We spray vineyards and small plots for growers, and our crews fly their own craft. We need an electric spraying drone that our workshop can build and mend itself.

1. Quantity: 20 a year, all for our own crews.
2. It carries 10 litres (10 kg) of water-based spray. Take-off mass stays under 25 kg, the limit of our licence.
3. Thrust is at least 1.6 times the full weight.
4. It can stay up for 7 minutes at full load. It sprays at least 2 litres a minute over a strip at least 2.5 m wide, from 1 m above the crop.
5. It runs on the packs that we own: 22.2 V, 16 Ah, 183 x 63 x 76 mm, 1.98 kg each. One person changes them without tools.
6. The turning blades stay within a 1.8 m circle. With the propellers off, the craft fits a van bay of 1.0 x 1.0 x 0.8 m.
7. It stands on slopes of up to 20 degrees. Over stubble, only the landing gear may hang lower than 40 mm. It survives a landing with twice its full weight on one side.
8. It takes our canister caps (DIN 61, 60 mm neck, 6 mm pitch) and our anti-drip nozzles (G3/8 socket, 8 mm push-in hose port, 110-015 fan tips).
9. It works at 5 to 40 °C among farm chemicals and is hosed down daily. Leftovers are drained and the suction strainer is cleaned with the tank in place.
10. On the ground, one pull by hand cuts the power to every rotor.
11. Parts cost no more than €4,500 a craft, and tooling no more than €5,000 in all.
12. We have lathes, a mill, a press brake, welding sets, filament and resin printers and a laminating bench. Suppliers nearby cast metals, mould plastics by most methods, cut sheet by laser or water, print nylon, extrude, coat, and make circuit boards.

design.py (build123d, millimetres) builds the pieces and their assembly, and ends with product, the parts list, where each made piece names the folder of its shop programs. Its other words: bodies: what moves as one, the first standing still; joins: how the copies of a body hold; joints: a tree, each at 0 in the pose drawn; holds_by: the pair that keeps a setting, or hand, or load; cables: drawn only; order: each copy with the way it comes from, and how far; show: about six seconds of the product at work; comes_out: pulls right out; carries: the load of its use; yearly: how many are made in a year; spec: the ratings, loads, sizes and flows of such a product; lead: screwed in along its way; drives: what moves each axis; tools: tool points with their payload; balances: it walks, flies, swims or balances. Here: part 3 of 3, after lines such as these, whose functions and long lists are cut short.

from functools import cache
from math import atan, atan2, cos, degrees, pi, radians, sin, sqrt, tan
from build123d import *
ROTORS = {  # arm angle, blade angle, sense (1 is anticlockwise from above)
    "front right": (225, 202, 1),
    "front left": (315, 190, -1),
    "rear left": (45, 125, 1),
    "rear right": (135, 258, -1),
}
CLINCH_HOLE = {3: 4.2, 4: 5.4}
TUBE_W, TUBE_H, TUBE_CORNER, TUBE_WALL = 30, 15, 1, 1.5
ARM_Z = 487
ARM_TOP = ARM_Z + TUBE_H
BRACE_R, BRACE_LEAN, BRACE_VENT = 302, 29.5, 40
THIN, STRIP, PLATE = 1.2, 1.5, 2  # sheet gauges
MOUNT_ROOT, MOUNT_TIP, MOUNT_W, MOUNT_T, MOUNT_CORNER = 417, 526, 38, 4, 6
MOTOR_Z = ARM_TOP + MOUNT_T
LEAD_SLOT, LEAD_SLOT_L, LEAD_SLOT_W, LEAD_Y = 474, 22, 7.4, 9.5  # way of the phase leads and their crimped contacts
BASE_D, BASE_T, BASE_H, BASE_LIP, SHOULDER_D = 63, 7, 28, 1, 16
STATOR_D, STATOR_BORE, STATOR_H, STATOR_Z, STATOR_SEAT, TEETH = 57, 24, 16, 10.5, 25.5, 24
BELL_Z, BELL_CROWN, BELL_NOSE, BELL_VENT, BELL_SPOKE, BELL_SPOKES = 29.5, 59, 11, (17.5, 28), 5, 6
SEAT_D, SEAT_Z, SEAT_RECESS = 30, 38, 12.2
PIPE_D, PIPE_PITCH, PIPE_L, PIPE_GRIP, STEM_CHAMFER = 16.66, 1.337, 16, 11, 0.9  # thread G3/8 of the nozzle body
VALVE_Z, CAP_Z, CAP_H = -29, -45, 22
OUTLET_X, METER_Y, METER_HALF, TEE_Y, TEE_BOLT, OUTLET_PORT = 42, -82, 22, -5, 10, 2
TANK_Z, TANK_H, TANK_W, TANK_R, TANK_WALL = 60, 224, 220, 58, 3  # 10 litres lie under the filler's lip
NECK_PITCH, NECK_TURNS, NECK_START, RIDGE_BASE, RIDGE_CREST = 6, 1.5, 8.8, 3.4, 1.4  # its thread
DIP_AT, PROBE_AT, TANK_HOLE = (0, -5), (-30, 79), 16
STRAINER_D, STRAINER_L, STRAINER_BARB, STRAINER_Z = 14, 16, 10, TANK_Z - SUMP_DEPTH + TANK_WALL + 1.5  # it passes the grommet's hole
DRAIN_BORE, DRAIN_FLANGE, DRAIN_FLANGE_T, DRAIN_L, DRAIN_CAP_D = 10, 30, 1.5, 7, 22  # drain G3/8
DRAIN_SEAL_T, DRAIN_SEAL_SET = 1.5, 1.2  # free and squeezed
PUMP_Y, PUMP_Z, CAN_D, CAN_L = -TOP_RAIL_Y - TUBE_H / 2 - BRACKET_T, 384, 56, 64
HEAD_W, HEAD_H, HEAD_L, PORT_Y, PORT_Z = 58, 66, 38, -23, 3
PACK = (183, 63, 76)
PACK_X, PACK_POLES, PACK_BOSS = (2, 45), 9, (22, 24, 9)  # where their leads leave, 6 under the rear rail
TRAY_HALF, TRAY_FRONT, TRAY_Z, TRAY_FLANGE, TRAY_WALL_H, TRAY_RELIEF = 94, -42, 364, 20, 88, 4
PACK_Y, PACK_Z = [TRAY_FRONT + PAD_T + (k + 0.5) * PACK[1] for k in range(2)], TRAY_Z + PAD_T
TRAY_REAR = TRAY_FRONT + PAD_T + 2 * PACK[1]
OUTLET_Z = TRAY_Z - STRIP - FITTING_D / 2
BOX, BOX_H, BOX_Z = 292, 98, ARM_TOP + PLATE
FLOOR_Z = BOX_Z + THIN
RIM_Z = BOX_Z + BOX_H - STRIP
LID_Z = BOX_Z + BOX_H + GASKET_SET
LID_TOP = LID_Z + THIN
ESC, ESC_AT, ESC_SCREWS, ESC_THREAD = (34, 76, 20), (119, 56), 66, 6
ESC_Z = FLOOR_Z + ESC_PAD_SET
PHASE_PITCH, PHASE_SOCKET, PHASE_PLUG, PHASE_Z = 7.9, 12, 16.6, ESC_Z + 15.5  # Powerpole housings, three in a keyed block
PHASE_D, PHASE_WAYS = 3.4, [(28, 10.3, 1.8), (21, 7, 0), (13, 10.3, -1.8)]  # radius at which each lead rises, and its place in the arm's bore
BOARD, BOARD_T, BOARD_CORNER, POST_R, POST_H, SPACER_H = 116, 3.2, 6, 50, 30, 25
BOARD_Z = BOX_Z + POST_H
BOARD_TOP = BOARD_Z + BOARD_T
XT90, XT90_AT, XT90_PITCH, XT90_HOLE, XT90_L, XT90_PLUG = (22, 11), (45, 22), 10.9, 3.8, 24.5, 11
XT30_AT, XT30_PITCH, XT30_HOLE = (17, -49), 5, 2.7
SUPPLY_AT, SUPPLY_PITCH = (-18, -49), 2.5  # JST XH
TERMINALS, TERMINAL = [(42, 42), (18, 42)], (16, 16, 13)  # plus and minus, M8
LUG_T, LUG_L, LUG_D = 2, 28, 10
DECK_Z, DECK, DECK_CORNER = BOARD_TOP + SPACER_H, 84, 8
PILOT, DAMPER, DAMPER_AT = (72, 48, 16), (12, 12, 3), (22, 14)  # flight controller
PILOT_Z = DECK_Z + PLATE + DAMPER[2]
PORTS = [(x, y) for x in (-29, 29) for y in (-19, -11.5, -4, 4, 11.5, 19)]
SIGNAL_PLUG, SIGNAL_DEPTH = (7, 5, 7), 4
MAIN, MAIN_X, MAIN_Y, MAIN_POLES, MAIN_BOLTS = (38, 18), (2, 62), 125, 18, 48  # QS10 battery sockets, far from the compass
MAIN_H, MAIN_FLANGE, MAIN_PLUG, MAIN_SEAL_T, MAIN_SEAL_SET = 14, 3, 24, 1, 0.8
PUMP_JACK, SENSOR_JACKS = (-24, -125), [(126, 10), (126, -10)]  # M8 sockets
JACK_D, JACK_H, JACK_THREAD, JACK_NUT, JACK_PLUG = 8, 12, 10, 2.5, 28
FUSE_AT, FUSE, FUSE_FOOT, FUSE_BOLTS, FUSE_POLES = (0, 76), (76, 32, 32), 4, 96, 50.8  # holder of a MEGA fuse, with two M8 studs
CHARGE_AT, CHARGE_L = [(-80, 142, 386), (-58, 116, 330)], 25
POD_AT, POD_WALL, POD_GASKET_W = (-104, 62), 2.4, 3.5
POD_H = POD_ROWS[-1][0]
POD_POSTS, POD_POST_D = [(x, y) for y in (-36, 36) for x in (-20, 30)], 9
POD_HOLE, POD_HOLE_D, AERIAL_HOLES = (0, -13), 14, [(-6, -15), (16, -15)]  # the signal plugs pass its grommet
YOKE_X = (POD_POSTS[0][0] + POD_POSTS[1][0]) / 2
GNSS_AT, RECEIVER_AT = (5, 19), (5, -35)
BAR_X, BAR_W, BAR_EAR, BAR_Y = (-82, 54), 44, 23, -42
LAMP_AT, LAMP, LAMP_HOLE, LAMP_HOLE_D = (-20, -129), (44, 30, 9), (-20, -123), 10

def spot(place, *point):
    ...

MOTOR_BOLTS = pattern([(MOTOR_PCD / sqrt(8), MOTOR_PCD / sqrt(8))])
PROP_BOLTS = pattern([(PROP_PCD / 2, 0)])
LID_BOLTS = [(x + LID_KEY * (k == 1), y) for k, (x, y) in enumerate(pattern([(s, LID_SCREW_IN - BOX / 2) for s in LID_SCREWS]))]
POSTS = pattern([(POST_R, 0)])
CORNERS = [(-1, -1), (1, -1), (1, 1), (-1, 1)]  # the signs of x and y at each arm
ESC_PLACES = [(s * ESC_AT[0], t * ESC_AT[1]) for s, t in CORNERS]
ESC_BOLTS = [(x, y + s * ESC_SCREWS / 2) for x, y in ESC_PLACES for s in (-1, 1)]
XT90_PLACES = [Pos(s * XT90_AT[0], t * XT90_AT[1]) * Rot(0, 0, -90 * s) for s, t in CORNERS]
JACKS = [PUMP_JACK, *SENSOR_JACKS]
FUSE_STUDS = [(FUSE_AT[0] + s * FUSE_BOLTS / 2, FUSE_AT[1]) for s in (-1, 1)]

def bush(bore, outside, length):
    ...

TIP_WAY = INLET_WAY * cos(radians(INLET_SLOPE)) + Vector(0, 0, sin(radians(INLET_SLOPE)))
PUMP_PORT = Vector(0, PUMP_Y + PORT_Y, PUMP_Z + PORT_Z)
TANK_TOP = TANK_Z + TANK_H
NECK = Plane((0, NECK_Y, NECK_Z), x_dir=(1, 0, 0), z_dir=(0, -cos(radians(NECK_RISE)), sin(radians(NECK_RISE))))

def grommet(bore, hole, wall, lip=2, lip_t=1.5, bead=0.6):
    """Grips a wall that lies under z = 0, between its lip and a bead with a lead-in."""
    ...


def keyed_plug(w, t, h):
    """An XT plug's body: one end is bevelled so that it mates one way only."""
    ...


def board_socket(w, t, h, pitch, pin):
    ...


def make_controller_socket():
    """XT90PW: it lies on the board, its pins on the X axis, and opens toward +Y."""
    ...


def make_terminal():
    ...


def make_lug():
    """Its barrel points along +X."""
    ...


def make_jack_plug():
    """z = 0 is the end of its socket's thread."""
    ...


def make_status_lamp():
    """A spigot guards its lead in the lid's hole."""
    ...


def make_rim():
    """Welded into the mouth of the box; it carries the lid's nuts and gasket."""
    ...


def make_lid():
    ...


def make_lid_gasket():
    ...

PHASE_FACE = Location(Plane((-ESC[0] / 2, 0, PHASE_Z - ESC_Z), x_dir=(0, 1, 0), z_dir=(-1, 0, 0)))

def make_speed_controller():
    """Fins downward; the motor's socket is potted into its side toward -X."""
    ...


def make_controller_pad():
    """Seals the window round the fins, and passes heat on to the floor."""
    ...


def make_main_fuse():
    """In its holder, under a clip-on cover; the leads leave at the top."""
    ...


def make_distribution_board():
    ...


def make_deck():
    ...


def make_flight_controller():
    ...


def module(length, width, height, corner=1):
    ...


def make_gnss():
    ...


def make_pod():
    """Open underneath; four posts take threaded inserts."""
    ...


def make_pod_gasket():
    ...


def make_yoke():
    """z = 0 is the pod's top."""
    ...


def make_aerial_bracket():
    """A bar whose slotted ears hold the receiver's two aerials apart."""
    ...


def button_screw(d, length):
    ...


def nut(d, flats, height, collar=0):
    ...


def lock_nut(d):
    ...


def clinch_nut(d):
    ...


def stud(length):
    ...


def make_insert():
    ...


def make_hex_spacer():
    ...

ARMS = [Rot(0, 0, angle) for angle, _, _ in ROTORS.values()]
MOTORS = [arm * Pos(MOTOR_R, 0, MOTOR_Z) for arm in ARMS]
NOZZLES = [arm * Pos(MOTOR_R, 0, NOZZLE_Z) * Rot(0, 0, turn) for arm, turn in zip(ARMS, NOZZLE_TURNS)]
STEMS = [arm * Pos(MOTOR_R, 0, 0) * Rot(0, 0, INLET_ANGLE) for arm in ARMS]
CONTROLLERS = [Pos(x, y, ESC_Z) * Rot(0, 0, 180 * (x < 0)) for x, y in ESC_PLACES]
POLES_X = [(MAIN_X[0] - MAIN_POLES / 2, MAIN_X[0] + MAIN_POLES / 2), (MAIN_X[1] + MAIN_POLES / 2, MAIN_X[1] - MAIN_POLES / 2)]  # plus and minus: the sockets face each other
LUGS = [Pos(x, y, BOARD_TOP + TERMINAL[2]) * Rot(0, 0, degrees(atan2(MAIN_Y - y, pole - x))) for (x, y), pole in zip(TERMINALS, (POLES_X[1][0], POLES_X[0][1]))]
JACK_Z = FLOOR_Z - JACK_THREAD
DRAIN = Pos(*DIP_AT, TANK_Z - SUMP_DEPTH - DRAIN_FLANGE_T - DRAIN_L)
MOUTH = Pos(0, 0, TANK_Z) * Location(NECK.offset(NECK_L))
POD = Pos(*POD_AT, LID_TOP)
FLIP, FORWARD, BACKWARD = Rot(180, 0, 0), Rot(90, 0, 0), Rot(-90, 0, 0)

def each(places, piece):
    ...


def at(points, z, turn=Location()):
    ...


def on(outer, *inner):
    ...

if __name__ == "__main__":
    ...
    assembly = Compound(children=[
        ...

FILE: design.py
        *each(at(JACKS, BOX_Z, FLIP), nut(JACK_D, 11, JACK_NUT)),  # Jack nut
        Pos(*PUMP_JACK, JACK_Z) * make_jack_plug(),  # Pump lead plug-1
        *each(at(SENSOR_JACKS, JACK_Z), make_jack_plug()),  # Sensor plug
        *each(at(FUSE_STUDS, BOX_Z), stud(10)),  # Floor stud
        *each(at(ESC_PLACES, FLOOR_Z), make_controller_pad()),  # Controller pad
        *each(CONTROLLERS, make_speed_controller()),  # Speed controller
        *each(on(CONTROLLERS, PHASE_FACE * Pos(0, 0, PHASE_SOCKET)), keyed_plug(3 * PHASE_PITCH, PHASE_PITCH, PHASE_PLUG)),  # Motor plug
        *each(at(ESC_BOLTS, BOX_Z, FLIP), button_screw(3, 8)),  # Controller screw
        Pos(*FUSE_AT, FLOOR_Z) * make_main_fuse(),  # Main fuse-1
        *each(at(FUSE_STUDS, FLOOR_Z + FUSE_FOOT), lock_nut(3)),  # Floor nut
        *each(at(POSTS, BOX_Z), bush(3, CLINCH_HOLE[3], POST_H)),  # Standoff
        Pos(0, 0, BOARD_Z) * make_distribution_board(),  # Distribution board-1
        *each(at(TERMINALS, BOARD_TOP), make_terminal()),  # Terminal
        *each(LUGS, make_lug()),  # Lug
        *each(on(LUGS, Pos(0, 0, LUG_T)), button_screw(8, 12)),  # Terminal screw
        *each(on([Pos(0, 0, BOARD_TOP)], *XT90_PLACES), make_controller_socket()),  # Controller socket
        *each(on(XT90_PLACES, Pos(0, XT90_L + XT90_PLUG, BOARD_TOP + XT90[1] / 2) * FORWARD), keyed_plug(*XT90, XT90_PLUG)),  # Controller plug
        Pos(*XT30_AT, BOARD_TOP) * board_socket(10.2, 5.2, 10, XT30_PITCH, 2.5),  # Pump socket-1
        Pos(*XT30_AT, BOARD_TOP + 10) * keyed_plug(10.2, 5.2, 7),  # Pump plug-1
        Pos(*SUPPLY_AT, BOARD_TOP) * keyed_plug(10, 5.8, 10),  # Supply plug-1

        *each(at(POSTS, BOARD_TOP), make_hex_spacer()),  # Hex spacer
        Pos(0, 0, DECK_Z) * make_deck(),  # Deck-1
        *each(at(POSTS, DECK_Z + PLATE), button_screw(3, 8)),  # Deck screw
        *each([Pos(s * DAMPER_AT[0], t * DAMPER_AT[1], DECK_Z + PLATE) for s in (-1, 1) for t in (-1, 1)], module(*DAMPER)),  # Damping pad
        Pos(0, 0, PILOT_Z) * make_flight_controller(),  # Flight controller-1
        *each(at(PORTS[:11], PILOT_Z + PILOT[2] - SIGNAL_DEPTH), keyed_plug(*SIGNAL_PLUG)),  # Signal plug

        Pos(0, 0, RIM_Z) * make_rim(),  # Rim-1
        *each(at(LID_BOLTS, RIM_Z + STRIP), clinch_nut(3)),  # Lid nut
        Pos(0, 0, BOX_Z + BOX_H) * make_lid_gasket(),  # Lid gasket-1
        Pos(0, 0, LID_Z) * make_lid(),  # Lid-1
        *each(at(LID_BOLTS, LID_TOP), button_screw(3, 6)),  # Lid screw
        Pos(*LAMP_AT, LID_TOP) * make_status_lamp(),  # Status lamp-1
        POD * Pos(*POD_HOLE) * grommet(POD_HOLE_D - 2.5, POD_HOLE_D, THIN, 1.5),  # Lid grommet-1
        POD * Pos(*GNSS_AT) * make_gnss(),  # Satellite receiver-1
        POD * Pos(*RECEIVER_AT) * module(34, 22, 11, 2),  # Radio receiver-1
        POD * make_pod_gasket(),  # Pod gasket-1
        POD * make_pod(),  # Pod-1
        *each(on([POD], *at(POD_POSTS, 0, FLIP), *at(POD_POSTS[:2], POD_H)), make_insert()),  # Insert
        *each(on([POD], *at(POD_POSTS, -THIN, FLIP)), button_screw(3, 6)),  # Pod screw
        POD * Pos(YOKE_X, 0, POD_H) * make_yoke(),  # Yoke-1
        POD * Pos(0, BAR_Y, POD_H + PLATE) * make_aerial_bracket(),  # Aerial bracket-1
        *each(on([POD], *at(POD_POSTS[:2], POD_H + 2 * PLATE)), button_screw(3, 8)),  # Yoke screw
    ])


# ================================================================ cables
def lead(d, finish, points, radius=None):
    """A cable along straight runs, with bends of three diameters' radius or more."""
    points, through = [Vector(p) for p in points], []
    radii = radius if isinstance(radius, list) else [radius or 3.3 * d] * (len(points) - 2)
    through.append((points[0], (points[1] - points[0]).normalized()))
    for before, corner, after, r in zip(points, points[1:], points[2:], radii):
        a, b = (corner - before).normalized(), (after - corner).normalized()
        half = radians(a.get_angle(b)) / 2
        middle = corner + (b - a).normalized() * r * (1 / cos(half) - 1)
        for point, way in ((corner - a * r * tan(half), a), (middle, (a + b).normalized()), (corner + b * r * tan(half), b)):
            if (point - through[-1][0]).length > 1:
                through.append((point, way))
    through.append((points[-1], (points[-1] - points[-2]).normalized()))
    return {"d": d, "finish": finish, "through": [["frame", [round(v, 2) for v in point], [round(v, 3) for v in way]] for point, way in through]}


FEED_D, MAIN_D, SIGNAL_D = 4, 8.5, 2  # silicone leads of 12 AWG and of 25 mm2 with a thin wall (the phase leads are 14 AWG); signal leads have three to six cores, drawn as one
RED, BLACK, GREY, WHITE = "#b3261e rubber", "black rubber", "#3a3d42 rubber", "#cfcfc8 rubber"
PORT_Z_TOP = PILOT_Z + PILOT[2] - SIGNAL_DEPTH + SIGNAL_PLUG[2]
SOCKET_TOP, PACK_LEAD_Z = BOX_Z - MAIN_SEAL_SET + MAIN_H, PACK_Z + PACK[2] + PACK_BOSS[2] / 2
MAIN_R, FUSE_TOP, FUSE_ARCH = 26, FLOOR_Z + FUSE[2], 30


def phase_lead(arm, controller, k):
    """From the winding down into the arm, along it, up through the centre grommet and out to the controller's plug."""
    r, (rise, y, z), least = 10.5 + 3.5 * k, PHASE_WAYS[k], 3.1 * PHASE_D
    outer, low, inner, high = LEAD_SLOT - 10 + r, ARM_TOP + 6.5 - r, ARM_Z + TUBE_H / 2 + z, PHASE_Z + (-3.5, 0, 6)[k]
    run = [(outer, LEAD_Y, MOTOR_Z + STATOR_Z - 2.5), (outer, LEAD_Y, low), (MOUNT_ROOT, LEAD_Y, low), (BRACE_R, y, inner), (rise, y, inner), (rise, y, high)]
    plug = [spot(controller * PHASE_FACE, (1 - k) * PHASE_PITCH, 0, PHASE_SOCKET + PHASE_PLUG + back) for back in (14, 0)]
    return lead(PHASE_D, BLACK, [*[spot(arm, *p) for p in run], *plug], [r, 100, 100, least, least, least])


def controller_feed(socket, corner, side):
    """Plus and minus run low and side by side, so that their fields cancel."""
    (s, t), end = corner, spot(socket, side * XT90_PITCH / 2, XT90_L + XT90_PLUG, BOARD_TOP + XT90[1] / 2)
    x, y = s * (ESC_AT[0] - 8), t * (XT90_AT[1] + 4) - s * side * (FEED_D / 2 + 0.1)
    return lead(FEED_D, RED if side > 0 else BLACK, [(x, y, ESC_Z + ESC[2]), (x, y, end.Z), end])


def signal_lead(port, level, *run, finish=GREY):
    """Ends in a plug of the flight controller, which it reaches at this level."""
    return lead(SIGNAL_D, finish, [*run, (*run[-1][:2], level), (*PORTS[port], level), (*PORTS[port], PORT_Z_TOP)])


def slack_lead(port, level, run, loop):
    """From the lid, with a loop that lets it be lifted until the plug can be pulled."""
    return lead(SIGNAL_D, GREY, [*run, *[(x, y, level) for x, y in (tuple(run[-1])[:2], *loop, PORTS[port])], (*PORTS[port], PORT_Z_TOP)])


def pack_lead(k, pole):
    """From a pack, under the rear rail and up into its plug; pole 0 is plus."""
    end = POLES_X[k][pole]
    x = PACK_X[k] + (end - MAIN_X[k]) * PACK_POLES / MAIN_POLES
    return lead(MAIN_D, (RED, BLACK)[pole], [(x, PACK_Y[k] + PACK_BOSS[1] / 2, PACK_LEAD_Z), (end, MAIN_Y, PACK_LEAD_Z), (end, MAIN_Y, BOX_Z - MAIN_SEAL_SET - MAIN_FLANGE - MAIN_PLUG)])


def main_lead(finish, pole_x, *run):
    """From a battery socket, inside the box, at the level of the run's first point."""
    return lead(MAIN_D, finish, [(pole_x, MAIN_Y, SOCKET_TOP), (pole_x, MAIN_Y, tuple(run[0])[2]), *run], MAIN_R)


def charging_lead(k, side):
    """Each pack has its own, which leaves the tray with it."""
    (x, y, z), apart = CHARGE_AT[k], side * 0.7 * FEED_D
    front = [(PACK_X[0] - PACK_BOSS[0] / 2 - apart, PACK_Y[0] + apart, PACK_LEAD_Z), (-44, PACK_Y[0] + apart, PACK_LEAD_Z), (-54, TRAY_REAR + 8, PACK_LEAD_Z), (x, y + 30, z + 50), (x, y + 30, z), (x, y, z)]
    rear = [(-22, TRAY_REAR, TRAY_Z + 21), (-22, TRAY_REAR + 20, TRAY_Z + 17), (x, y, z + 12), (x, y, z)]
    return lead(FEED_D, BLACK, [Vector(p) + (apart, 0, 0) for p in (front, rear)[k]])


def cables():
    (front_plus, front_minus), (rear_plus, rear_minus) = POLES_X
    (px, py), (fx, fy), (probe_jack, meter_jack) = PUMP_JACK, FUSE_AT, SENSOR_JACKS
    hole_x, hole_y = POD_AT[0] + POD_HOLE[0], POD_AT[1] + POD_HOLE[1]
    pump_top, jack_top, plug_end = PUMP_Z + HEAD_H / 2 + 7, FLOOR_Z + JACK_H, JACK_Z - JACK_PLUG
    return [
        *[phase_lead(arm, controller, k) for arm, controller in zip(ARMS, CONTROLLERS) for k in range(3)],
        *[controller_feed(socket, corner, side) for socket, corner in zip(XT90_PLACES, CORNERS) for side in (-1, 1)],
        *[signal_lead(port, 593, (*place, ESC_Z + ESC[2])) for port, place in zip((1, 7, 9, 4), ESC_PLACES)],
        *[pack_lead(k, pole) for k in range(2) for pole in range(2)],
        *[main_lead(finish, x, spot(lug, LUG_L, 0, LUG_D / 2)) for finish, x, lug in zip((RED, BLACK), (rear_plus, front_minus), LUGS)],
        *[main_lead(RED, x, *[(fx + s * FUSE_POLES / 2, fy, z) for z in (FUSE_TOP + FUSE_ARCH, FUSE_TOP)]) for x, s in ((front_plus, -1), (rear_minus, 1))],
        *[charging_lead(k, side) for k in range(2) for side in (-1, 1)],
        lead(FEED_D, WHITE, [(0, PUMP_PORT.Y, pump_top), (0, PUMP_PORT.Y, pump_top + 11), (px, py, plug_end - 11), (px, py, plug_end)]),
        lead(FEED_D, BLACK, [(px + 1, py, jack_top), (px + 1, py, 572), (*XT30_AT, 572), (*XT30_AT, BOARD_TOP + 17)]),
        signal_lead(0, 596, (px - 2.5, py, jack_top)),
        signal_lead(6, 598.5, (*SUPPLY_AT, BOARD_TOP + 10), finish=RED),
        lead(SIGNAL_D, BLACK, [(*PROBE_AT, TANK_TOP + 15), (*PROBE_AT, 358), (10, 50, 340), (70, 24, 334), (*probe_jack, 362), (*probe_jack, plug_end)], [9, 60, 60, 30]),
        lead(SIGNAL_D, BLACK, [(OUTLET_X, METER_Y, OUTLET_Z - 11), (OUTLET_X, METER_Y, 326), (50, -24, 318), (*meter_jack, 350), (*meter_jack, plug_end)], [16, 30, 40]),
        *[signal_lead(port, level, (*jack, jack_top)) for port, level, jack in ((10, 596, probe_jack), (8, 598.5, meter_jack))],
        slack_lead(5, 596, [spot(POD, GNSS_AT[0], GNSS_AT[1] - 22, 9), (hole_x, hole_y + 1.2, LID_TOP + 9)], [(-114, 108), (-46, 108)]),
        slack_lead(3, 596, [spot(POD, RECEIVER_AT[0], RECEIVER_AT[1] + 11, 9), (hole_x, hole_y - 1.2, LID_TOP + 9)], [(-120, -20), (-70, -60)]),
        slack_lead(2, 596, [(*LAMP_HOLE, LID_TOP)], [(60, -110), (50, -50)]),
        *[lead(1.2, GREY, [spot(POD, x, RECEIVER_AT[1] + 6, 11), spot(POD, x, RECEIVER_AT[1] + 6, 24), spot(POD, x, y, 36), spot(POD, x, y, POD_H + 15), spot(POD, end, BAR_Y + BAR_W / 4 - 1, POD_H + PLATE + BAR_EAR - 8)])
          for (x, y), end in zip(AERIAL_HOLES, BAR_X)],
    ]


# ================================================================ lists of the product
def copies(name, count, first=1):
    return [f"{name}-{k}" for k in range(first, first + count)]


def share(name, count, k):
    """The copies that belong to the k-th arm, where each has so many."""
    return copies(name, count, count * (k - 1) + 1)


def made(name, material, finish, **more):
    return {name: {"folder": name.lower().replace(" ", "_"), "material": material, "finish": finish, **more}}


def bought(name, kind, finish, material, grams, **more):
    return {name: {"bought": kind, "finish": finish, "material": material, "grams": grams, **more}}


def standard(kind, *names, **more):
    return {name: {"bought": kind, **more} for name in names}


def thread(male, d, pitch, start, end):
    return {"male": male, "d": d, "pitch": pitch, "from": list(start), "to": list(end)}


def put(names, way=(0, 0, 1), travel=60):
    return {"put": [names] if isinstance(names, str) else names, "from": [round(v, 4) for v in way], "travel": travel}


def laid(names, how="threaded"):
    return {"put": [names] if isinstance(names, str) else names, "in_place": how}


def under_rim(names, x, y):
    """Into the box, beside its rim."""
    return {"put": names, "path": [[0, 0, 20], [x, y, 0], [0, 0, 100]]}


def group(name, *steps):
    return {"group": name, "steps": list(steps)}


PROFILE, SHEET, BAR = "aluminium 6063-T6", "aluminium 5052-H32", "aluminium 6061-T6"
COAT, ANODISED, DARK, BLUE, GREEN, YELLOW, MILKY = "#25282e paint", "black anodised", "#1b1c1f plastic", "#2b4fb5 plastic", "#12a97c plastic", "#d9962b plastic", "#dcdbd2 plastic"
MOTOR_KIT = "outrunner motor 6215 with sealed bearings, balanced to G6.3, 170 rpm/V, 44.4 V, 65 A peak"
ESC_KIT = "potted sensorless motor controller 12S, 80 A, with heat sink, current telemetry and keyed three-pole motor plug"
MAIN_KIT = "QS10 anti-spark panel connector with seal and plug, 180 A, 300 A peak"
PACK_KIT = "lithium polymer battery 6S 22.2 V 16 Ah 30C, with protection and thermistor"
NOZZLE_KIT = "anti-drip nozzle G3/8 with 8 mm push-in inlet, bayonet cap, strainer and fan tip 110-015"
PUMP_KIT = "diaphragm pump with brushless motor and driver, 48 V 60 W, 5 L/min, 3.5 bar"
PILOT_KIT = "flight controller with gyroscopes, accelerometers and barometer, and its plugs, 5 V 3 W"
DRAIN_KIT = "blanking cap G3/8 with seal"
FILLER_KIT = "canister cap DIN 61 with seal and one-way air inlet"
HOSE_KIT = "polyurethane hose 8 x 5"
HOSES = {"Tip hose": 7, "Crossing hose": 8, "Arm hose": 8, "Long feed hose": 8, "Short feed hose": 7, "Right branch hose": 8, "Left branch hose": 3, "Meter hose": 2, "Outlet hose": 1}
ARM_NUMBERS = (1, 2, 3, 4)
ABOVE, BELOW, FRONT, REAR = (0, 0, 1), (0, 0, -1), (0, -1, 0), (0, 1, 0)
PROPELLERS = ["Anticlockwise propeller-1", "Clockwise propeller-1", "Anticlockwise propeller-2", "Clockwise propeller-2"]
ARM_HOSES = ["Crossing hose-1", "Arm hose-1", "Crossing hose-2", "Arm hose-2"]
FEED_HOSES = ["Long feed hose-1", "Short feed hose-1", "Long feed hose-2", "Short feed hose-2"]
FEED_FORKS = ["Fork-1", "Fork-2", "Fork-2", "Fork-1"]
NOZZLE_PARTS = ["Nozzle body", "Stem seal", "Valve knob", "Valve diaphragm", "Valve spring", "Tip strainer", "Tip seal", "Spray tip", "Nozzle cap"]
PUMP_PARTS = ["Pump motor-1", "Pump stator-1", "Pump rotor-1", "Pump head-1", "Pump diaphragm-1"]
FIXED_PARTS = ["Motor base", "Stator", "Winding", "Wave spring"]
TURNING_PARTS = ["Bell", "Flux ring", "Magnets", "End ring", "Shaft", "Inner spacer", "Shaft washer", "Shaft screw"]


def outward(k, *way):
    """A direction given in the k-th arm's coordinates."""
    return tuple(spot(ARMS[k - 1], *(way or (1, 0, 0))))


def rotor_copies(k):
    return [*[f"{name}-{k}" for name in TURNING_PARTS], *share("Inner ring", 2, k), PROPELLERS[k - 1], f"Propeller washer-{k}", *share("Propeller screw", 4, k)]


def arm_joins(k):
    return [
        # TIG fillets; the centre plates are bolted on as the jig
        [f"Leg-{k}", f"Arm-{k}", "weld"], [f"Brace-{k}", f"Arm-{k}", "weld"], [f"Brace-{k}", f"Leg-{k}", "weld"],
        [f"Leg-{k}", f"Foot plate-{k}", "weld"], [f"Foot plate-{k}", "Skid-1" if k in (1, 4) else "Skid-2", "weld"],
        [f"Leg-{k}", f"Cross rail-{(k + 1) // 2}", "weld"], [f"Arm-{k}", f"Top rail-{(k + 1) // 2}", "weld"],
        # epoxy
        *[[f"{name}-{k}", f"Arm-{k}", "glue"] for name in ("Crush block", "Arm plug", "Root liner")],
        # the rings are fitted dry, with no glue in the socket
        *[[ring, f"{name}-{k}", "press"] for ring in share("Damping ring", 2, k) for name in ("Stem", "Stem socket")], [f"Stem pin-{k}", f"Stem socket-{k}", "press"],
        # a toothed collet holds each pressure hose in its push-in port
        [f"Tip hose-{k}", f"Nozzle body-{k}", "press"], [f"Tip hose-{k}", f"Union-{k + 4}", "press"],
        [ARM_HOSES[k - 1], f"Union-{k + 4}", "press"], [ARM_HOSES[k - 1], f"Union-{k}", "press"],
        [FEED_HOSES[k - 1], f"Union-{k}", "press"], [FEED_HOSES[k - 1], FEED_FORKS[k - 1], "press"],
        [f"Cable tie-{k}", f"Arm-{k}", "tie"], [f"Cable tie-{k}", f"Union-{k}", "tie"],
        [f"Controller socket-{k}", "Distribution board-1", "solder"],
        [f"Damping pad-{k}", "Deck-1", "glue"], [f"Damping pad-{k}", "Flight controller-1", "glue"],
        [f"Tray nut-{k}", "Bottom plate-1", "press"], [f"Standoff-{k}", "Box-1", "press"], [f"Corner seal-{k}", "Box-1", "glue"],
    ]


def motor_steps(k):
    motor = [*[f"{name}-{k}" for name in FIXED_PARTS + TURNING_PARTS], *share("Outer ring", 2, k), *share("Inner ring", 2, k)]
    return [
        group(f"stem {k}", put(f"Stem-{k}"), put(share("Damping ring", 2, k), ABOVE, 40), put(f"Stem socket-{k}", ABOVE, 50), put(f"Stem pin-{k}", spot(STEMS[k - 1], 0, 1, 0) - STEMS[k - 1].position, 25)),
        put(f"Crush block-{k}", outward(k), 45), put(f"Arm plug-{k}", outward(k), 15), put(share("Plate sleeve", 3, k), ABOVE, 20), put(f"Motor plate-{k}"), put(f"Slot liner-{k}", ABOVE, 10),
        put(share("Plate screw", 3, k)), put(share("Plate nut", 3, k), BELOW, 20),
        # the motor's leads end in crimped contacts, which pass slot, arm and centre grommet and then click into their plug
        put(motor), put(f"@stem {k}", BELOW), put(share("Motor screw", 4, k), BELOW, 40),
    ]


def hose_steps(k):
    return [
        laid(FEED_HOSES[k - 1]), put([f"Union-{k}", *share("Union collar", 2, k)], outward(k), 30), laid(f"Cable tie-{k}", "tied"), laid(ARM_HOSES[k - 1]),
        put([f"Union-{k + 4}", *share("Union collar", 2, k + 4)], outward(k, *-TIP_WAY), 20), laid(f"Tip hose-{k}"),
        put([f"{name}-{k}" for name in NOZZLE_PARTS], BELOW, 30),
    ]


product = {
    "name": "Spraying quadcopter, 10 litres",
    "yearly": 20,
    "pieces": {
        **{key: value for name in ("Arm", "Leg", "Brace", "Top rail", "Cross rail", "Skid") for key, value in made(name, PROFILE, COAT).items()},
        **{key: value for name in ("Left side rail", "Right side rail", "Top plate", "Bottom plate", "Box", "Rim", "Lid", "Battery tray", "Pump bracket", "Tank sling", "Tank strap", "Keeper", "Tab", "Aerial bracket", "Foot plate")
           for key, value in made(name, SHEET, COAT).items()},
        **{key: value for name in ("Motor plate", "Stem socket") for key, value in made(name, BAR, ANODISED).items()},
        **{key: value for name in ("Crush sleeve", "Plate sleeve", "Crush block") for key, value in made(name, BAR, "aluminium").items()},
        **made("Stem", BAR, ANODISED, threads=[thread(True, PIPE_D, PIPE_PITCH, (0, 0, 0), (0, 0, PIPE_L - 2 * PIPE_PITCH))]),
        **made("Propeller washer", SHEET, ANODISED),
        **made("Deck", SHEET, "aluminium"),
        **made("Yoke", SHEET, "aluminium"),
        **made("Dip pipe", "stainless steel 316", "stainless steel"),
        **made("Arm plug", "PA12", DARK),
        **made("Slot liner", "PA12", DARK),
        **made("Root liner", "PA12", DARK),
        **made("Pod", "PA12", DARK),
        **made("Tank", "HDPE", "#141a18 plastic"),
        **made("Tank pad", "rubber EPDM", "black rubber"),
        **made("Battery mat", "rubber EPDM", "black rubber"),
        **made("Controller pad", "silicone", "grey rubber"),  # a gap-filling grade of 3 W/m K
        **made("Lid gasket", "foam", "black foam"),
        **made("Pod gasket", "foam", "black foam"),
        **made("Distribution board", "FR4", "#14532d plastic"),

        **bought("Motor base", MOTOR_KIT, ANODISED, BAR, 39, threads=[thread(False, 4, 0.7, (x, y, 0), (x, y, BASE_T)) for x, y in MOTOR_BOLTS]),
        **bought("Bell", MOTOR_KIT, ANODISED, BAR, 33, threads=[thread(False, 3, 0.5, (x, y, SEAT_Z), (x, y, BELL_Z)) for x, y in PROP_BOLTS]),
        **{key: value for name, *rest in (
            ("Stator", "steel", "electrical steel M270-35A", 118), ("Winding", "copper", "copper", 72), ("Magnets", "nickel", "NdFeB", 37), ("Flux ring", "#17181b paint", "mild steel S235", 52),
            ("End ring", "aluminium", BAR, 3), ("Shaft", "stainless steel", "stainless steel 420", 15), ("Outer ring", "steel", "bearing steel 100Cr6", 5), ("Inner ring", "steel", "bearing steel 100Cr6", 2.5),
            ("Inner spacer", "aluminium", BAR, 1), ("Wave spring", "stainless steel", "stainless spring steel 301", 0.2),
            ("Shaft washer", "stainless steel", "stainless steel 304", 1), ("Shaft screw", "stainless steel", "stainless steel 304", 2.5),
        ) for key, value in bought(name, MOTOR_KIT, *rest).items()},
        **bought("Anticlockwise propeller", "carbon propeller 22 x 10 anticlockwise, balanced", "#1c1d21 plastic", "carbon fibre", 72),
        **bought("Clockwise propeller", "carbon propeller 22 x 10 clockwise, balanced", "#1c1d21 plastic", "carbon fibre", 72),
        **bought("Speed controller", ESC_KIT, ANODISED, "aluminium", 100, threads=[thread(False, 3, 0.5, (0, s * ESC_SCREWS / 2, 0), (0, s * ESC_SCREWS / 2, ESC_THREAD + 1)) for s in (-1, 1)]),
        **bought("Motor plug", ESC_KIT, "#b3261e plastic", "PC", 7),

        **bought("Stem pin", "spring pin ISO 8752 3 x 22", "stainless steel", "stainless spring steel 301", 0.8),
        **standard("ORING 15x1.5", "Damping ring", finish="black rubber", material="rubber FKM"),  # 75 Shore A
        **bought("Nozzle body", NOZZLE_KIT, DARK, "acetal (POM)", 20, threads=[thread(False, PIPE_D, PIPE_PITCH, (0, 0, PIPE_GRIP), (0, 0, 0))]),
        **bought("Stem seal", NOZZLE_KIT, "black rubber", "rubber FKM", 0.4),
        **bought("Valve knob", NOZZLE_KIT, DARK, "acetal (POM)", 9),
        **bought("Valve diaphragm", NOZZLE_KIT, "black rubber", "rubber FKM", 1),
        **bought("Valve spring", NOZZLE_KIT, "stainless steel", "stainless steel 304", 0.5),
        **bought("Tip strainer", NOZZLE_KIT, "stainless steel", "stainless steel 316", 1),
        **bought("Tip seal", NOZZLE_KIT, "black rubber", "rubber FKM", 1),
        **bought("Spray tip", NOZZLE_KIT, GREEN, "acetal (POM)", 1),
        **bought("Nozzle cap", NOZZLE_KIT, GREEN, "acetal (POM)", 8),
        **bought("Union", "push-in union 8 mm", DARK, "acetal (POM)", 5), **bought("Union collar", "push-in union 8 mm", BLUE, "acetal (POM)", 0.5),
        **bought("Fork", "push-in Y fitting 8 mm", DARK, "acetal (POM)", 11), **bought("Fork collar", "push-in Y fitting 8 mm", BLUE, "acetal (POM)", 0.5),
        **bought("Tee", "push-in tee 8 mm", DARK, "acetal (POM)", 7), **bought("Tee collar", "push-in tee 8 mm", BLUE, "acetal (POM)", 0.5),
        **bought("Flow meter", "turbine flow sensor 0.3 to 6 L/min, 5 V, push-in 8 mm", DARK, "acetal (POM)", 25),
        **{key: value for name, grams in HOSES.items() for key, value in bought(name, HOSE_KIT, MILKY, "TPU", grams, flexible=True).items()},
        **bought("Suction hose", "polyurethane hose 10 x 7", MILKY, "TPU", 11, flexible=True),
        **bought("Dip hose", "soft chemical hose 10 x 7", MILKY, "TPE", 8, flexible=True),
        **bought("Cable tie", "cable tie 4.6 mm", DARK, "PA6", 1, flexible=True),

        **bought("Filler cap", FILLER_KIT, DARK, "PP", 26),
        **bought("Cap seal", FILLER_KIT, "black rubber", "rubber FKM", 2),
        **bought("Tank grommet", "tank grommet for 8 mm pipe", "black rubber", "rubber FKM", 2),
        **bought("Suction strainer", "weighted suction strainer, 50 mesh, for a hose bore of 7", "stainless steel", "stainless steel 316", 15),
        **bought("Drain nipple", "spin-weld nipple G3/8", DARK, "HDPE", 2, threads=[thread(True, PIPE_D, PIPE_PITCH, (0, 0, 0), (0, 0, DRAIN_L))]),
        **bought("Drain cap", DRAIN_KIT, DARK, "PP", 2, threads=[thread(False, PIPE_D, PIPE_PITCH, (0, 0, DRAIN_L - 1), (0, 0, -DRAIN_SEAL_SET))]),
        **bought("Drain seal", DRAIN_KIT, "black rubber", "rubber FKM", 0.3),
        **bought("Level probe", "capacitive level sensor 5 V", DARK, "PP", 18),
        **bought("Pump motor", PUMP_KIT, DARK, "aluminium", 110), **bought("Pump stator", PUMP_KIT, "copper", "copper", 100), **bought("Pump rotor", PUMP_KIT, "steel", "steel", 60),
        **bought("Pump head", PUMP_KIT, DARK, "PA6-GF30", 125), **bought("Pump diaphragm", PUMP_KIT, "black rubber", "rubber EPDM", 5),
        **bought("Pump foot", "rubber foot 12 x 6 with M4 hole", "black rubber", "rubber NR", 1),

        **bought("Front battery", PACK_KIT, DARK, "lithium polymer", 1980),
        **bought("Rear battery", PACK_KIT, DARK, "lithium polymer", 1980),
        **bought("Battery strap", "hook-and-loop strap 20 mm", "black fabric", "fabric", 9, flexible=True),
        **bought("Strap patch", "self-adhesive hook tape 20 mm", "black fabric", "fabric", 0.2),
        **bought("Slide tape", "self-adhesive UHMW polyethylene tape 0.5 mm", DARK, "HDPE", 2.6),
        **bought("Battery socket", MAIN_KIT, DARK, "PA6", 30), **bought("Battery plug", MAIN_KIT, DARK, "PA6", 26), **bought("Socket seal", MAIN_KIT, "black rubber", "rubber EPDM", 1),
        **bought("Main fuse", "MEGA fuse 300 A 70 V in a covered holder with M8 studs", DARK, "PA6", 100),
        **bought("Terminal", "board terminal M8, 25 pins, 350 A", "tin", "brass C360", 24, threads=[thread(False, 8, 1.25, (0, 0, TERMINAL[2]), (0, 0, 2))]),
        **bought("Lug", "cable lug 25 mm2 M8", "tin", "copper", 12),
        **bought("Charging plug", "XT90 charging plug with cap", YELLOW, "PA6", 8),
        **bought("Controller socket", "XT90PW connector pair, 45 A, 90 A peak", YELLOW, "PA6", 9), **bought("Controller plug", "XT90PW connector pair, 45 A, 90 A peak", YELLOW, "PA6", 6),
        **bought("Pump socket", "XT30 connector pair", YELLOW, "PA6", 1), **bought("Pump plug", "XT30 connector pair", YELLOW, "PA6", 1),
        **bought("Supply plug", "JST XH 3-pole connector pair", "white plastic", "PA6", 1),
        **bought("Flight controller", PILOT_KIT, "#3a3d42 paint", "aluminium", 85), **bought("Signal plug", PILOT_KIT, "white plastic", "PA6", 0.3),
        **bought("Damping pad", "self-adhesive gel pad 12 x 12 x 3", "grey rubber", "silicone", 0.5),
        **bought("Satellite receiver", "GNSS receiver with compass, 5 V", DARK, "ABS", 30),
        **bought("Radio receiver", "2.4 GHz radio receiver, 5 V", DARK, "ABS", 14),
        **bought("Status lamp", "status lamp module, 5 V 0.3 W", DARK, "PC", 10),
        **bought("Centre grommet", "membrane cable entry plate for a 76 mm hole, IP65", "black rubber", "rubber EPDM", 12),
        **bought("Lid grommet", "grommet for a 14 mm hole", "black rubber", "rubber EPDM", 0.5),
        **bought("Breather", "push-in membrane vent for a 6 mm hole, IP67", "#c9ccd2 rubber", "silicone", 0.2),
        **bought("Corner seal", "polyurethane sealant", "black rubber", "rubber", 0.6),
        **{key: value for jack, plug, poles in (("Pump jack", "Pump lead plug", 4), ("Sensor jack", "Sensor plug", 3)) for key, value in {
            **bought(jack, f"keyed panel socket M8, {poles} poles, 60 V 4 A, IP67", "nickel", "brass C360", 6, threads=[thread(True, JACK_D, 1, (0, 0, 0), (0, 0, -JACK_THREAD))]),
            **bought(plug, f"keyed cable plug M8, {poles} poles, 60 V 4 A, IP67", DARK, "PA6", 4, threads=[thread(False, JACK_D, 1, (0, 0, 5), (0, 0, 0))])}.items()},
        **bought("Jack nut", "panel locknut M8 x 1", "nickel", "brass C360", 1, threads=[thread(False, JACK_D, 1, (0, 0, 0), (0, 0, JACK_NUT))]),
        **bought("Hex spacer", "hexagon spacer M3 x 25, male and female", "aluminium", "aluminium", 2,
                 threads=[thread(True, 3, 0.5, (0, 0, 0), (0, 0, -7)), thread(False, 3, 0.5, (0, 0, SPACER_H), (0, 0, SPACER_H - 8))]),

        **{key: value for kind, *names in (
            ("ISO4762 M5x30", "Arm bolt"), ("ISO4762 M4x30", "Motor screw"), ("ISO4762 M4x20", "Pump screw"), ("ISO4762 M3x16", "Propeller screw"), ("ISO10642 M4x25", "Plate screw"),
            ("ISO7380 M5x25", "Bracket bolt"), ("ISO7380 M5x16", "Strap bolt"), ("ISO7380 M8x12", "Terminal screw"), ("ISO7380 M4x8", "Tray screw"), ("ISO7380 M3x10", "Socket screw"),
            ("ISO7380 M3x8", "Deck screw", "Yoke screw", "Controller screw"), ("ISO7380 M3x6", "Pod screw", "Lid screw"), ("ISO7089 M5", "Arm washer", "Strap washer"),
            ("ISO7040 M5", "Arm nut", "Strap nut", "Bracket nut"), ("ISO10511 M4", "Plate nut", "Pump nut"), ("ISO10511 M3", "Fork nut", "Tee nut", "Socket nut", "Floor nut"),
            ("CLINCH M4", "Tray nut"), ("CLINCH M3", "Lid nut"), ("STUD M3x20", "Fork stud", "Tee stud"), ("STUD M3x10", "Floor stud"), ("STANDOFF M3x30", "Standoff"),
        ) for key, value in standard(kind, *names, finish="blackened steel", material="stainless steel 304").items()},
        **standard("INSERT M3x4", "Insert"),
        **bought("Rivet", "blind rivet ISO 15977 4 x 8", "aluminium", SHEET, 0.5, set=True),
    },
    "bodies": {"frame": ["Box-1"], **{f"{name} rotor": rotor_copies(k) for k, name in enumerate(ROTORS, 1)}, "pump rotor": ["Pump rotor-1"], "filler cap": ["Filler cap-1", "Cap seal-1"], "drain cap": ["Drain cap-1", "Drain seal-1"]},
    "joins": [
        *[join for k in ARM_NUMBERS for join in arm_joins(k)],
        *[[side, cross, "weld"] for side in ("Left side rail-1", "Right side rail-1") for cross in copies("Cross rail", 2)],
        # the box's four corners are welded shut with the rim
        ["Rim-1", "Box-1", "weld"],
        # nuts, studs and standoffs are clinched, and the pod's knurled inserts are set hot
        *[[part, "Rim-1", "press"] for part in copies("Lid nut", len(LID_BOLTS))],
        *[[part, "Box-1", "press"] for part in copies("Floor stud", len(FUSE_STUDS))],
        *[[part, "Battery tray-1", "press"] for part in [*copies("Fork stud", 2), "Tee stud-1"]],
        *[[part, "Battery tray-1", "glue"] for part in copies("Battery mat", 3) + copies("Slide tape", 2)],
        *[[part, "Pod-1", "press"] for part in copies("Insert", 6)],
        *[[pad, band, "glue"] for pad, band in zip(copies("Tank pad", 4), copies("Tank sling", 2) + copies("Tank strap", 2))],
        *[[part, "Tank-1", "snap"] for part in copies("Tank grommet", 2)],
        ["Dip pipe-1", "Tank grommet-1", "press"], ["Level probe-1", "Tank grommet-2", "press"], ["Dip hose-1", "Dip pipe-1", "press"], ["Suction strainer-1", "Dip hose-1", "press"],
        ["Drain nipple-1", "Tank-1", "weld"],  # spin weld
        ["Suction hose-1", "Dip pipe-1", "press"], ["Suction hose-1", "Pump head-1", "press"], ["Outlet hose-1", "Pump head-1", "press"],
        ["Outlet hose-1", "Flow meter-1", "press"], ["Meter hose-1", "Flow meter-1", "press"], ["Meter hose-1", "Tee-1", "press"],
        ["Right branch hose-1", "Tee-1", "press"], ["Left branch hose-1", "Tee-1", "press"], ["Right branch hose-1", "Fork-1", "press"], ["Left branch hose-1", "Fork-2", "press"],
        # hook and loop; an opened strap is stuck up on its patch, out of the packs' way
        *[[strap, part, "tie"] for strap in copies("Battery strap", 2) for part in ("Battery tray-1", "Rear battery-1")],
        *[[patch, "Top rail-2", "glue"] for patch in copies("Strap patch", 2)],
        ["Pump socket-1", "Distribution board-1", "solder"], ["Supply plug-1", "Distribution board-1", "solder"], *[[part, "Distribution board-1", "solder"] for part in copies("Terminal", 2)],
        ["Centre grommet-1", "Top plate-1", "snap"], ["Breather-1", "Box-1", "snap"], ["Lid grommet-1", "Lid-1", "snap"], ["Lid gasket-1", "Rim-1", "glue"],
        # foam tape; the gaskets are self-adhesive
        *[[part, "Lid-1", "glue"] for part in ("Status lamp-1", "Satellite receiver-1", "Radio receiver-1", "Pod gasket-1")],
    ],
    "joints": [
        *[{"name": name, "type": "hinge", "on": "frame", "moves": f"{name} rotor", "at": list(spot(motor, 0, 0, STATOR_Z)), "axis": [0, 0, sense]}
          for motor, (name, (_, _, sense)) in zip(MOTORS, ROTORS.items())],
        {"name": "pump", "type": "hinge", "on": "frame", "moves": "pump rotor", "at": [0, PUMP_Y + CAN_L / 2, PUMP_Z], "axis": [0, 1, 0]},
        {"name": "filler", "type": "screw", "on": "frame", "moves": "filler cap", "at": list(MOUTH.position), "axis": list(NECK.z_dir), "pitch": NECK_PITCH, "range": [0, 720],
         "comes_out": True, "holds_by": ["Cap seal-1", "Tank-1"]},
        {"name": "drain", "type": "screw", "on": "frame", "moves": "drain cap", "at": list(DRAIN.position), "axis": [0, 0, -1], "pitch": PIPE_PITCH, "range": [0, 1800],
         "comes_out": True, "holds_by": ["Drain seal-1", "Drain nipple-1"]},
    ],
    "drives": [
        # 0.056 N m an ampere, rated 32 A, 65 A peak. At a thrust coefficient of 0.08 a full hover takes 61 N, 4800 rpm and 1.7 N m a rotor; 6500 rpm gives 112 N for 3.1 N m.
        *[{"joint": name, "by": [f"Stator-{k}", f"Magnets-{k}"], "rated": 1.8, "peak": 3.6, "speed": 6500 * 6, "brake": False} for k, name in enumerate(ROTORS, 1)],
        {"joint": "pump", "by": ["Pump motor-1", "Pump rotor-1"], "rated": 0.15, "peak": 0.3, "speed": 3000 * 6, "brake": False},
    ],
    "tools": [{"on": "Tank-1", "at": [0, 0, TANK_Z + TANK_H / 2], "payload_kg": 10}],
    "balances": True,
    # 44.4 V: two 6S packs in series, 90 A in a full hover, 225 A at full thrust and 260 A at the motors' peak. Leads of 25 mm2, two QS10 sockets in the box's floor,
    #   300 A fuse between the packs, lugs on the distribution board's terminals. Pulling either battery plug cuts every drive; in flight the transmitter's motor cut does.
    #   Each pack has a charging lead with an XT90 plug; their balance leads are left out
    #   Each rotor, 65 A peak: XT90, two leads of 12 AWG, an 80 A controller, keyed plug, three phase leads of 14 AWG in its arm; pulse and telemetry lead to the flight controller. No brake or encoder.
    #   Pump, 1.5 A: 5 A fuse, XT30, twin lead to an M8 socket, and from there one lead with the flight controller's pulse to its own driver.
    # 5 V, 2 A: converter on the board, JST lead (with the battery's divided voltage) to the flight controller, which feeds and reads the satellite receiver and compass,
    #   the radio receiver and the status lamp, each by a lead of its own, and the flow meter and the level probe, each through an M8 socket.
    "cables": cables(),
    "order": [
        put("Skid-1"), put(["Foot plate-1", "Foot plate-4"]), put(["Leg-1", "Leg-4"]), put(copies("Cross rail", 2), (1, 0, 0)), put(["Leg-2", "Leg-3"], (1, 0, 0)), put(["Foot plate-2", "Foot plate-3"], BELOW), put("Skid-2", BELOW),
        put(["Left side rail-1", "Right side rail-1"]), put(copies("Arm", 4)), *[put(f"Brace-{k}", outward(k, 0, 1, 0), 30) for k in ARM_NUMBERS], put(copies("Top rail", 2), BELOW, 30),
        put("Keeper-1", FRONT, 30), put("Tab-1", FRONT, 30), put(copies("Rivet", 2), FRONT, 15), put(copies("Strap patch", 2), BELOW, 10), *[put(f"Root liner-{k}", outward(k, -1, 0, 0), 12) for k in ARM_NUMBERS],
        group("rim", put("Rim-1"), put(copies("Lid nut", len(LID_BOLTS)), ABOVE, 10)),

        group("box", put("Box-1"), put("@rim", ABOVE, 20),
              put(copies("Floor stud", len(FUSE_STUDS)) + copies("Standoff", 4), BELOW, 35),
              laid(copies("Corner seal", 4), "poured"), put("Breather-1", (-1, 0, 0), 10), put("Main fuse-1", ABOVE, 110), put(copies("Floor nut", len(FUSE_STUDS)), ABOVE, 110),
              under_rim(["Pump jack-1"], 0, 12), under_rim(copies("Sensor jack", 2), -12, 0), put(copies("Jack nut", 3), BELOW, 15),
              *[put([f"Battery socket-{k}", f"Socket seal-{k}", f"Battery plug-{k}"], BELOW, 20) for k in (1, 2)], put(copies("Socket screw", 4), BELOW, 20), put(copies("Socket nut", 4), ABOVE, 110),
              *[under_rim(names, -12 * s, 0) for k, (s, _) in enumerate(CORNERS, 1) for names in ([f"Controller pad-{k}"], [f"Speed controller-{k}", f"Motor plug-{k}"])],
              put(copies("Controller screw", len(ESC_BOLTS)), BELOW, 15)),
        group("bottom plate", put("Bottom plate-1"), put(copies("Tray nut", 4), ABOVE, 10)),
        put(copies("Crush sleeve", 8), ABOVE, 20), put("Top plate-1"), {"put": ["@bottom plate"], "path": [[0, 0, -120], [400, 0, 0]]}, put("@box"),
        put(copies("Arm washer", 8), ABOVE, 110), put(copies("Arm bolt", 8), ABOVE, 130), put(copies("Arm nut", 8), BELOW, 20), put("Centre grommet-1", ABOVE, 110),
        *[step for k in ARM_NUMBERS for step in motor_steps(k)],
        group("board", put("Distribution board-1"), put(copies("Controller socket", 4) + copies("Controller plug", 4), ABOVE, 20), put(["Pump socket-1", "Pump plug-1"], ABOVE, 20), put("Supply plug-1", ABOVE, 20),
              put(copies("Terminal", 2), ABOVE, 20)),
        put("@board", ABOVE, 90), put(copies("Lug", 2)), put(copies("Terminal screw", 2)), put(copies("Hex spacer", 4), ABOVE, 90), put("Deck-1"), put(copies("Deck screw", 4)), put(copies("Damping pad", 4)), put(["Flight controller-1", *copies("Signal plug", 11)]),
        group("tray", put("Battery tray-1"), put("Fork stud-1", (1, 0, 0), 25), put("Fork stud-2", (-1, 0, 0), 25), put("Tee stud-1", ABOVE, 25), put(copies("Battery mat", 3) + copies("Slide tape", 2), REAR, 140)),
        {"put": ["@tray"], "path": [[0, 0, -60], [350, 0, 0]]}, put(copies("Tray screw", 4), BELOW, 20),
        put(["Fork-1", *share("Fork collar", 3, 1)], (-1, 0, 0), 40), put("Fork nut-1", (-1, 0, 0), 20),
        put(["Fork-2", *share("Fork collar", 3, 2)], (1, 0, 0), 40), put("Fork nut-2", (1, 0, 0), 20),
        group("meter", put(["Tee-1", *copies("Tee collar", 3)]), put("Meter hose-1", FRONT, 15), put("Flow meter-1", FRONT, 20), put("Outlet hose-1", FRONT, 15)),
        put("@meter", BELOW, 25), put("Tee nut-1", BELOW, 15), laid(["Right branch hose-1", "Left branch hose-1"]),
        group("pump", put(PUMP_PARTS), put(copies("Pump foot", 4), ABOVE, 20), put("Pump bracket-1"), put(copies("Pump screw", 4), BELOW, 40), put(copies("Pump nut", 4), ABOVE, 20)),
        put(copies("Crush sleeve", 2, 9), FRONT, 20), put("@pump", FRONT, 120), put(copies("Bracket bolt", 2), FRONT, 40), put(copies("Bracket nut", 2), REAR, 15),
        *[group(f"band {k}", put(band), put(f"Tank pad-{k}", ABOVE if k < 3 else BELOW, 120)) for k, band in enumerate(copies("Tank sling", 2) + copies("Tank strap", 2), 1)],
        group("dip pipe", put("Dip pipe-1"), put("Dip hose-1", BELOW, 20), put("Suction strainer-1", BELOW, 20), put("Tank grommet-1", ABOVE, 30)),
        group("tank", put("Tank-1"), put("Drain nipple-1", BELOW, 15), put(["Drain cap-1", "Drain seal-1"], BELOW, 15), put("@dip pipe", ABOVE, 230), put("Tank grommet-2", ABOVE, 15), put("Level probe-1", ABOVE, 220),
              {**put(["Filler cap-1", "Cap seal-1"], NECK.z_dir, 3 * NECK_PITCH), "lead": NECK_PITCH, "at": list(MOUTH.position)},
              put(["@band 1", "@band 2"], BELOW, 120), put(["@band 3", "@band 4"], ABOVE, 140)),
        put("@tank", BELOW, 320), put(copies("Strap bolt", 4), ABOVE, 30), put(copies("Strap washer", 4), BELOW, 20), put(copies("Strap nut", 4), BELOW, 20), laid("Suction hose-1"),
        *[step for k in ARM_NUMBERS for step in hose_steps(k)],
        group("pod", put("Pod-1"), put(copies("Insert", 4), BELOW, 10), put(copies("Insert", 2, 5), ABOVE, 10), put("Yoke-1"), put("Aerial bracket-1"), put(copies("Yoke screw", 2))),
        group("lid", put("Lid-1"), put(["Lid grommet-1", "Status lamp-1", "Satellite receiver-1", "Radio receiver-1", "Pod gasket-1"], ABOVE, 20), put("@pod"), put(copies("Pod screw", 4), BELOW, 15)),
        put("Lid gasket-1"), put("@lid"), put(copies("Lid screw", len(LID_BOLTS)), ABOVE, 20),
        put("Front battery-1", REAR, 200), put("Rear battery-1", REAR, 140), laid(copies("Battery strap", 2), "tied"),
        put(copies("Charging plug", 2), REAR), {"put": ["Pump lead plug-1"], "path": [[0, 0, -10], [0, -150, 0]]}, {"put": copies("Sensor plug", 2), "path": [[0, 0, -10], [150, 0, 0]]},
        put(PROPELLERS), put(copies("Propeller washer", 4)), put(copies("Propeller screw", 16)),
    ],
    "show": [
        {"move": {name: 360 for name in ROTORS}, "seconds": 1.5},
        {"move": {**{name: 2880 for name in ROTORS}, "pump": 1800}, "seconds": 4, "steady": True},
        {"move": {name: 3240 for name in ROTORS}, "seconds": 1},
    ],
    "carries": [{"on": ["Tank-1"], "newtons": 100}],
    "spec": {
        "grams": 14900,
        "volts": 44.4,
        # the line is under this pressure from the pump on; before it, it is under suction
        "flows": [{"of": "water", "bar": 3.5, "in": [*DIP_AT, STRAINER_Z + STRAINER_L], "out": list(spot(nozzle, 0, 0, CAP_Z - 20)), "bore": 1.5} for nozzle in NOZZLES],
        "loads": [{"on": f"Motor base-{k}", "newtons": 113, "way": [0, 0, 1]} for k in ARM_NUMBERS],
    },
}
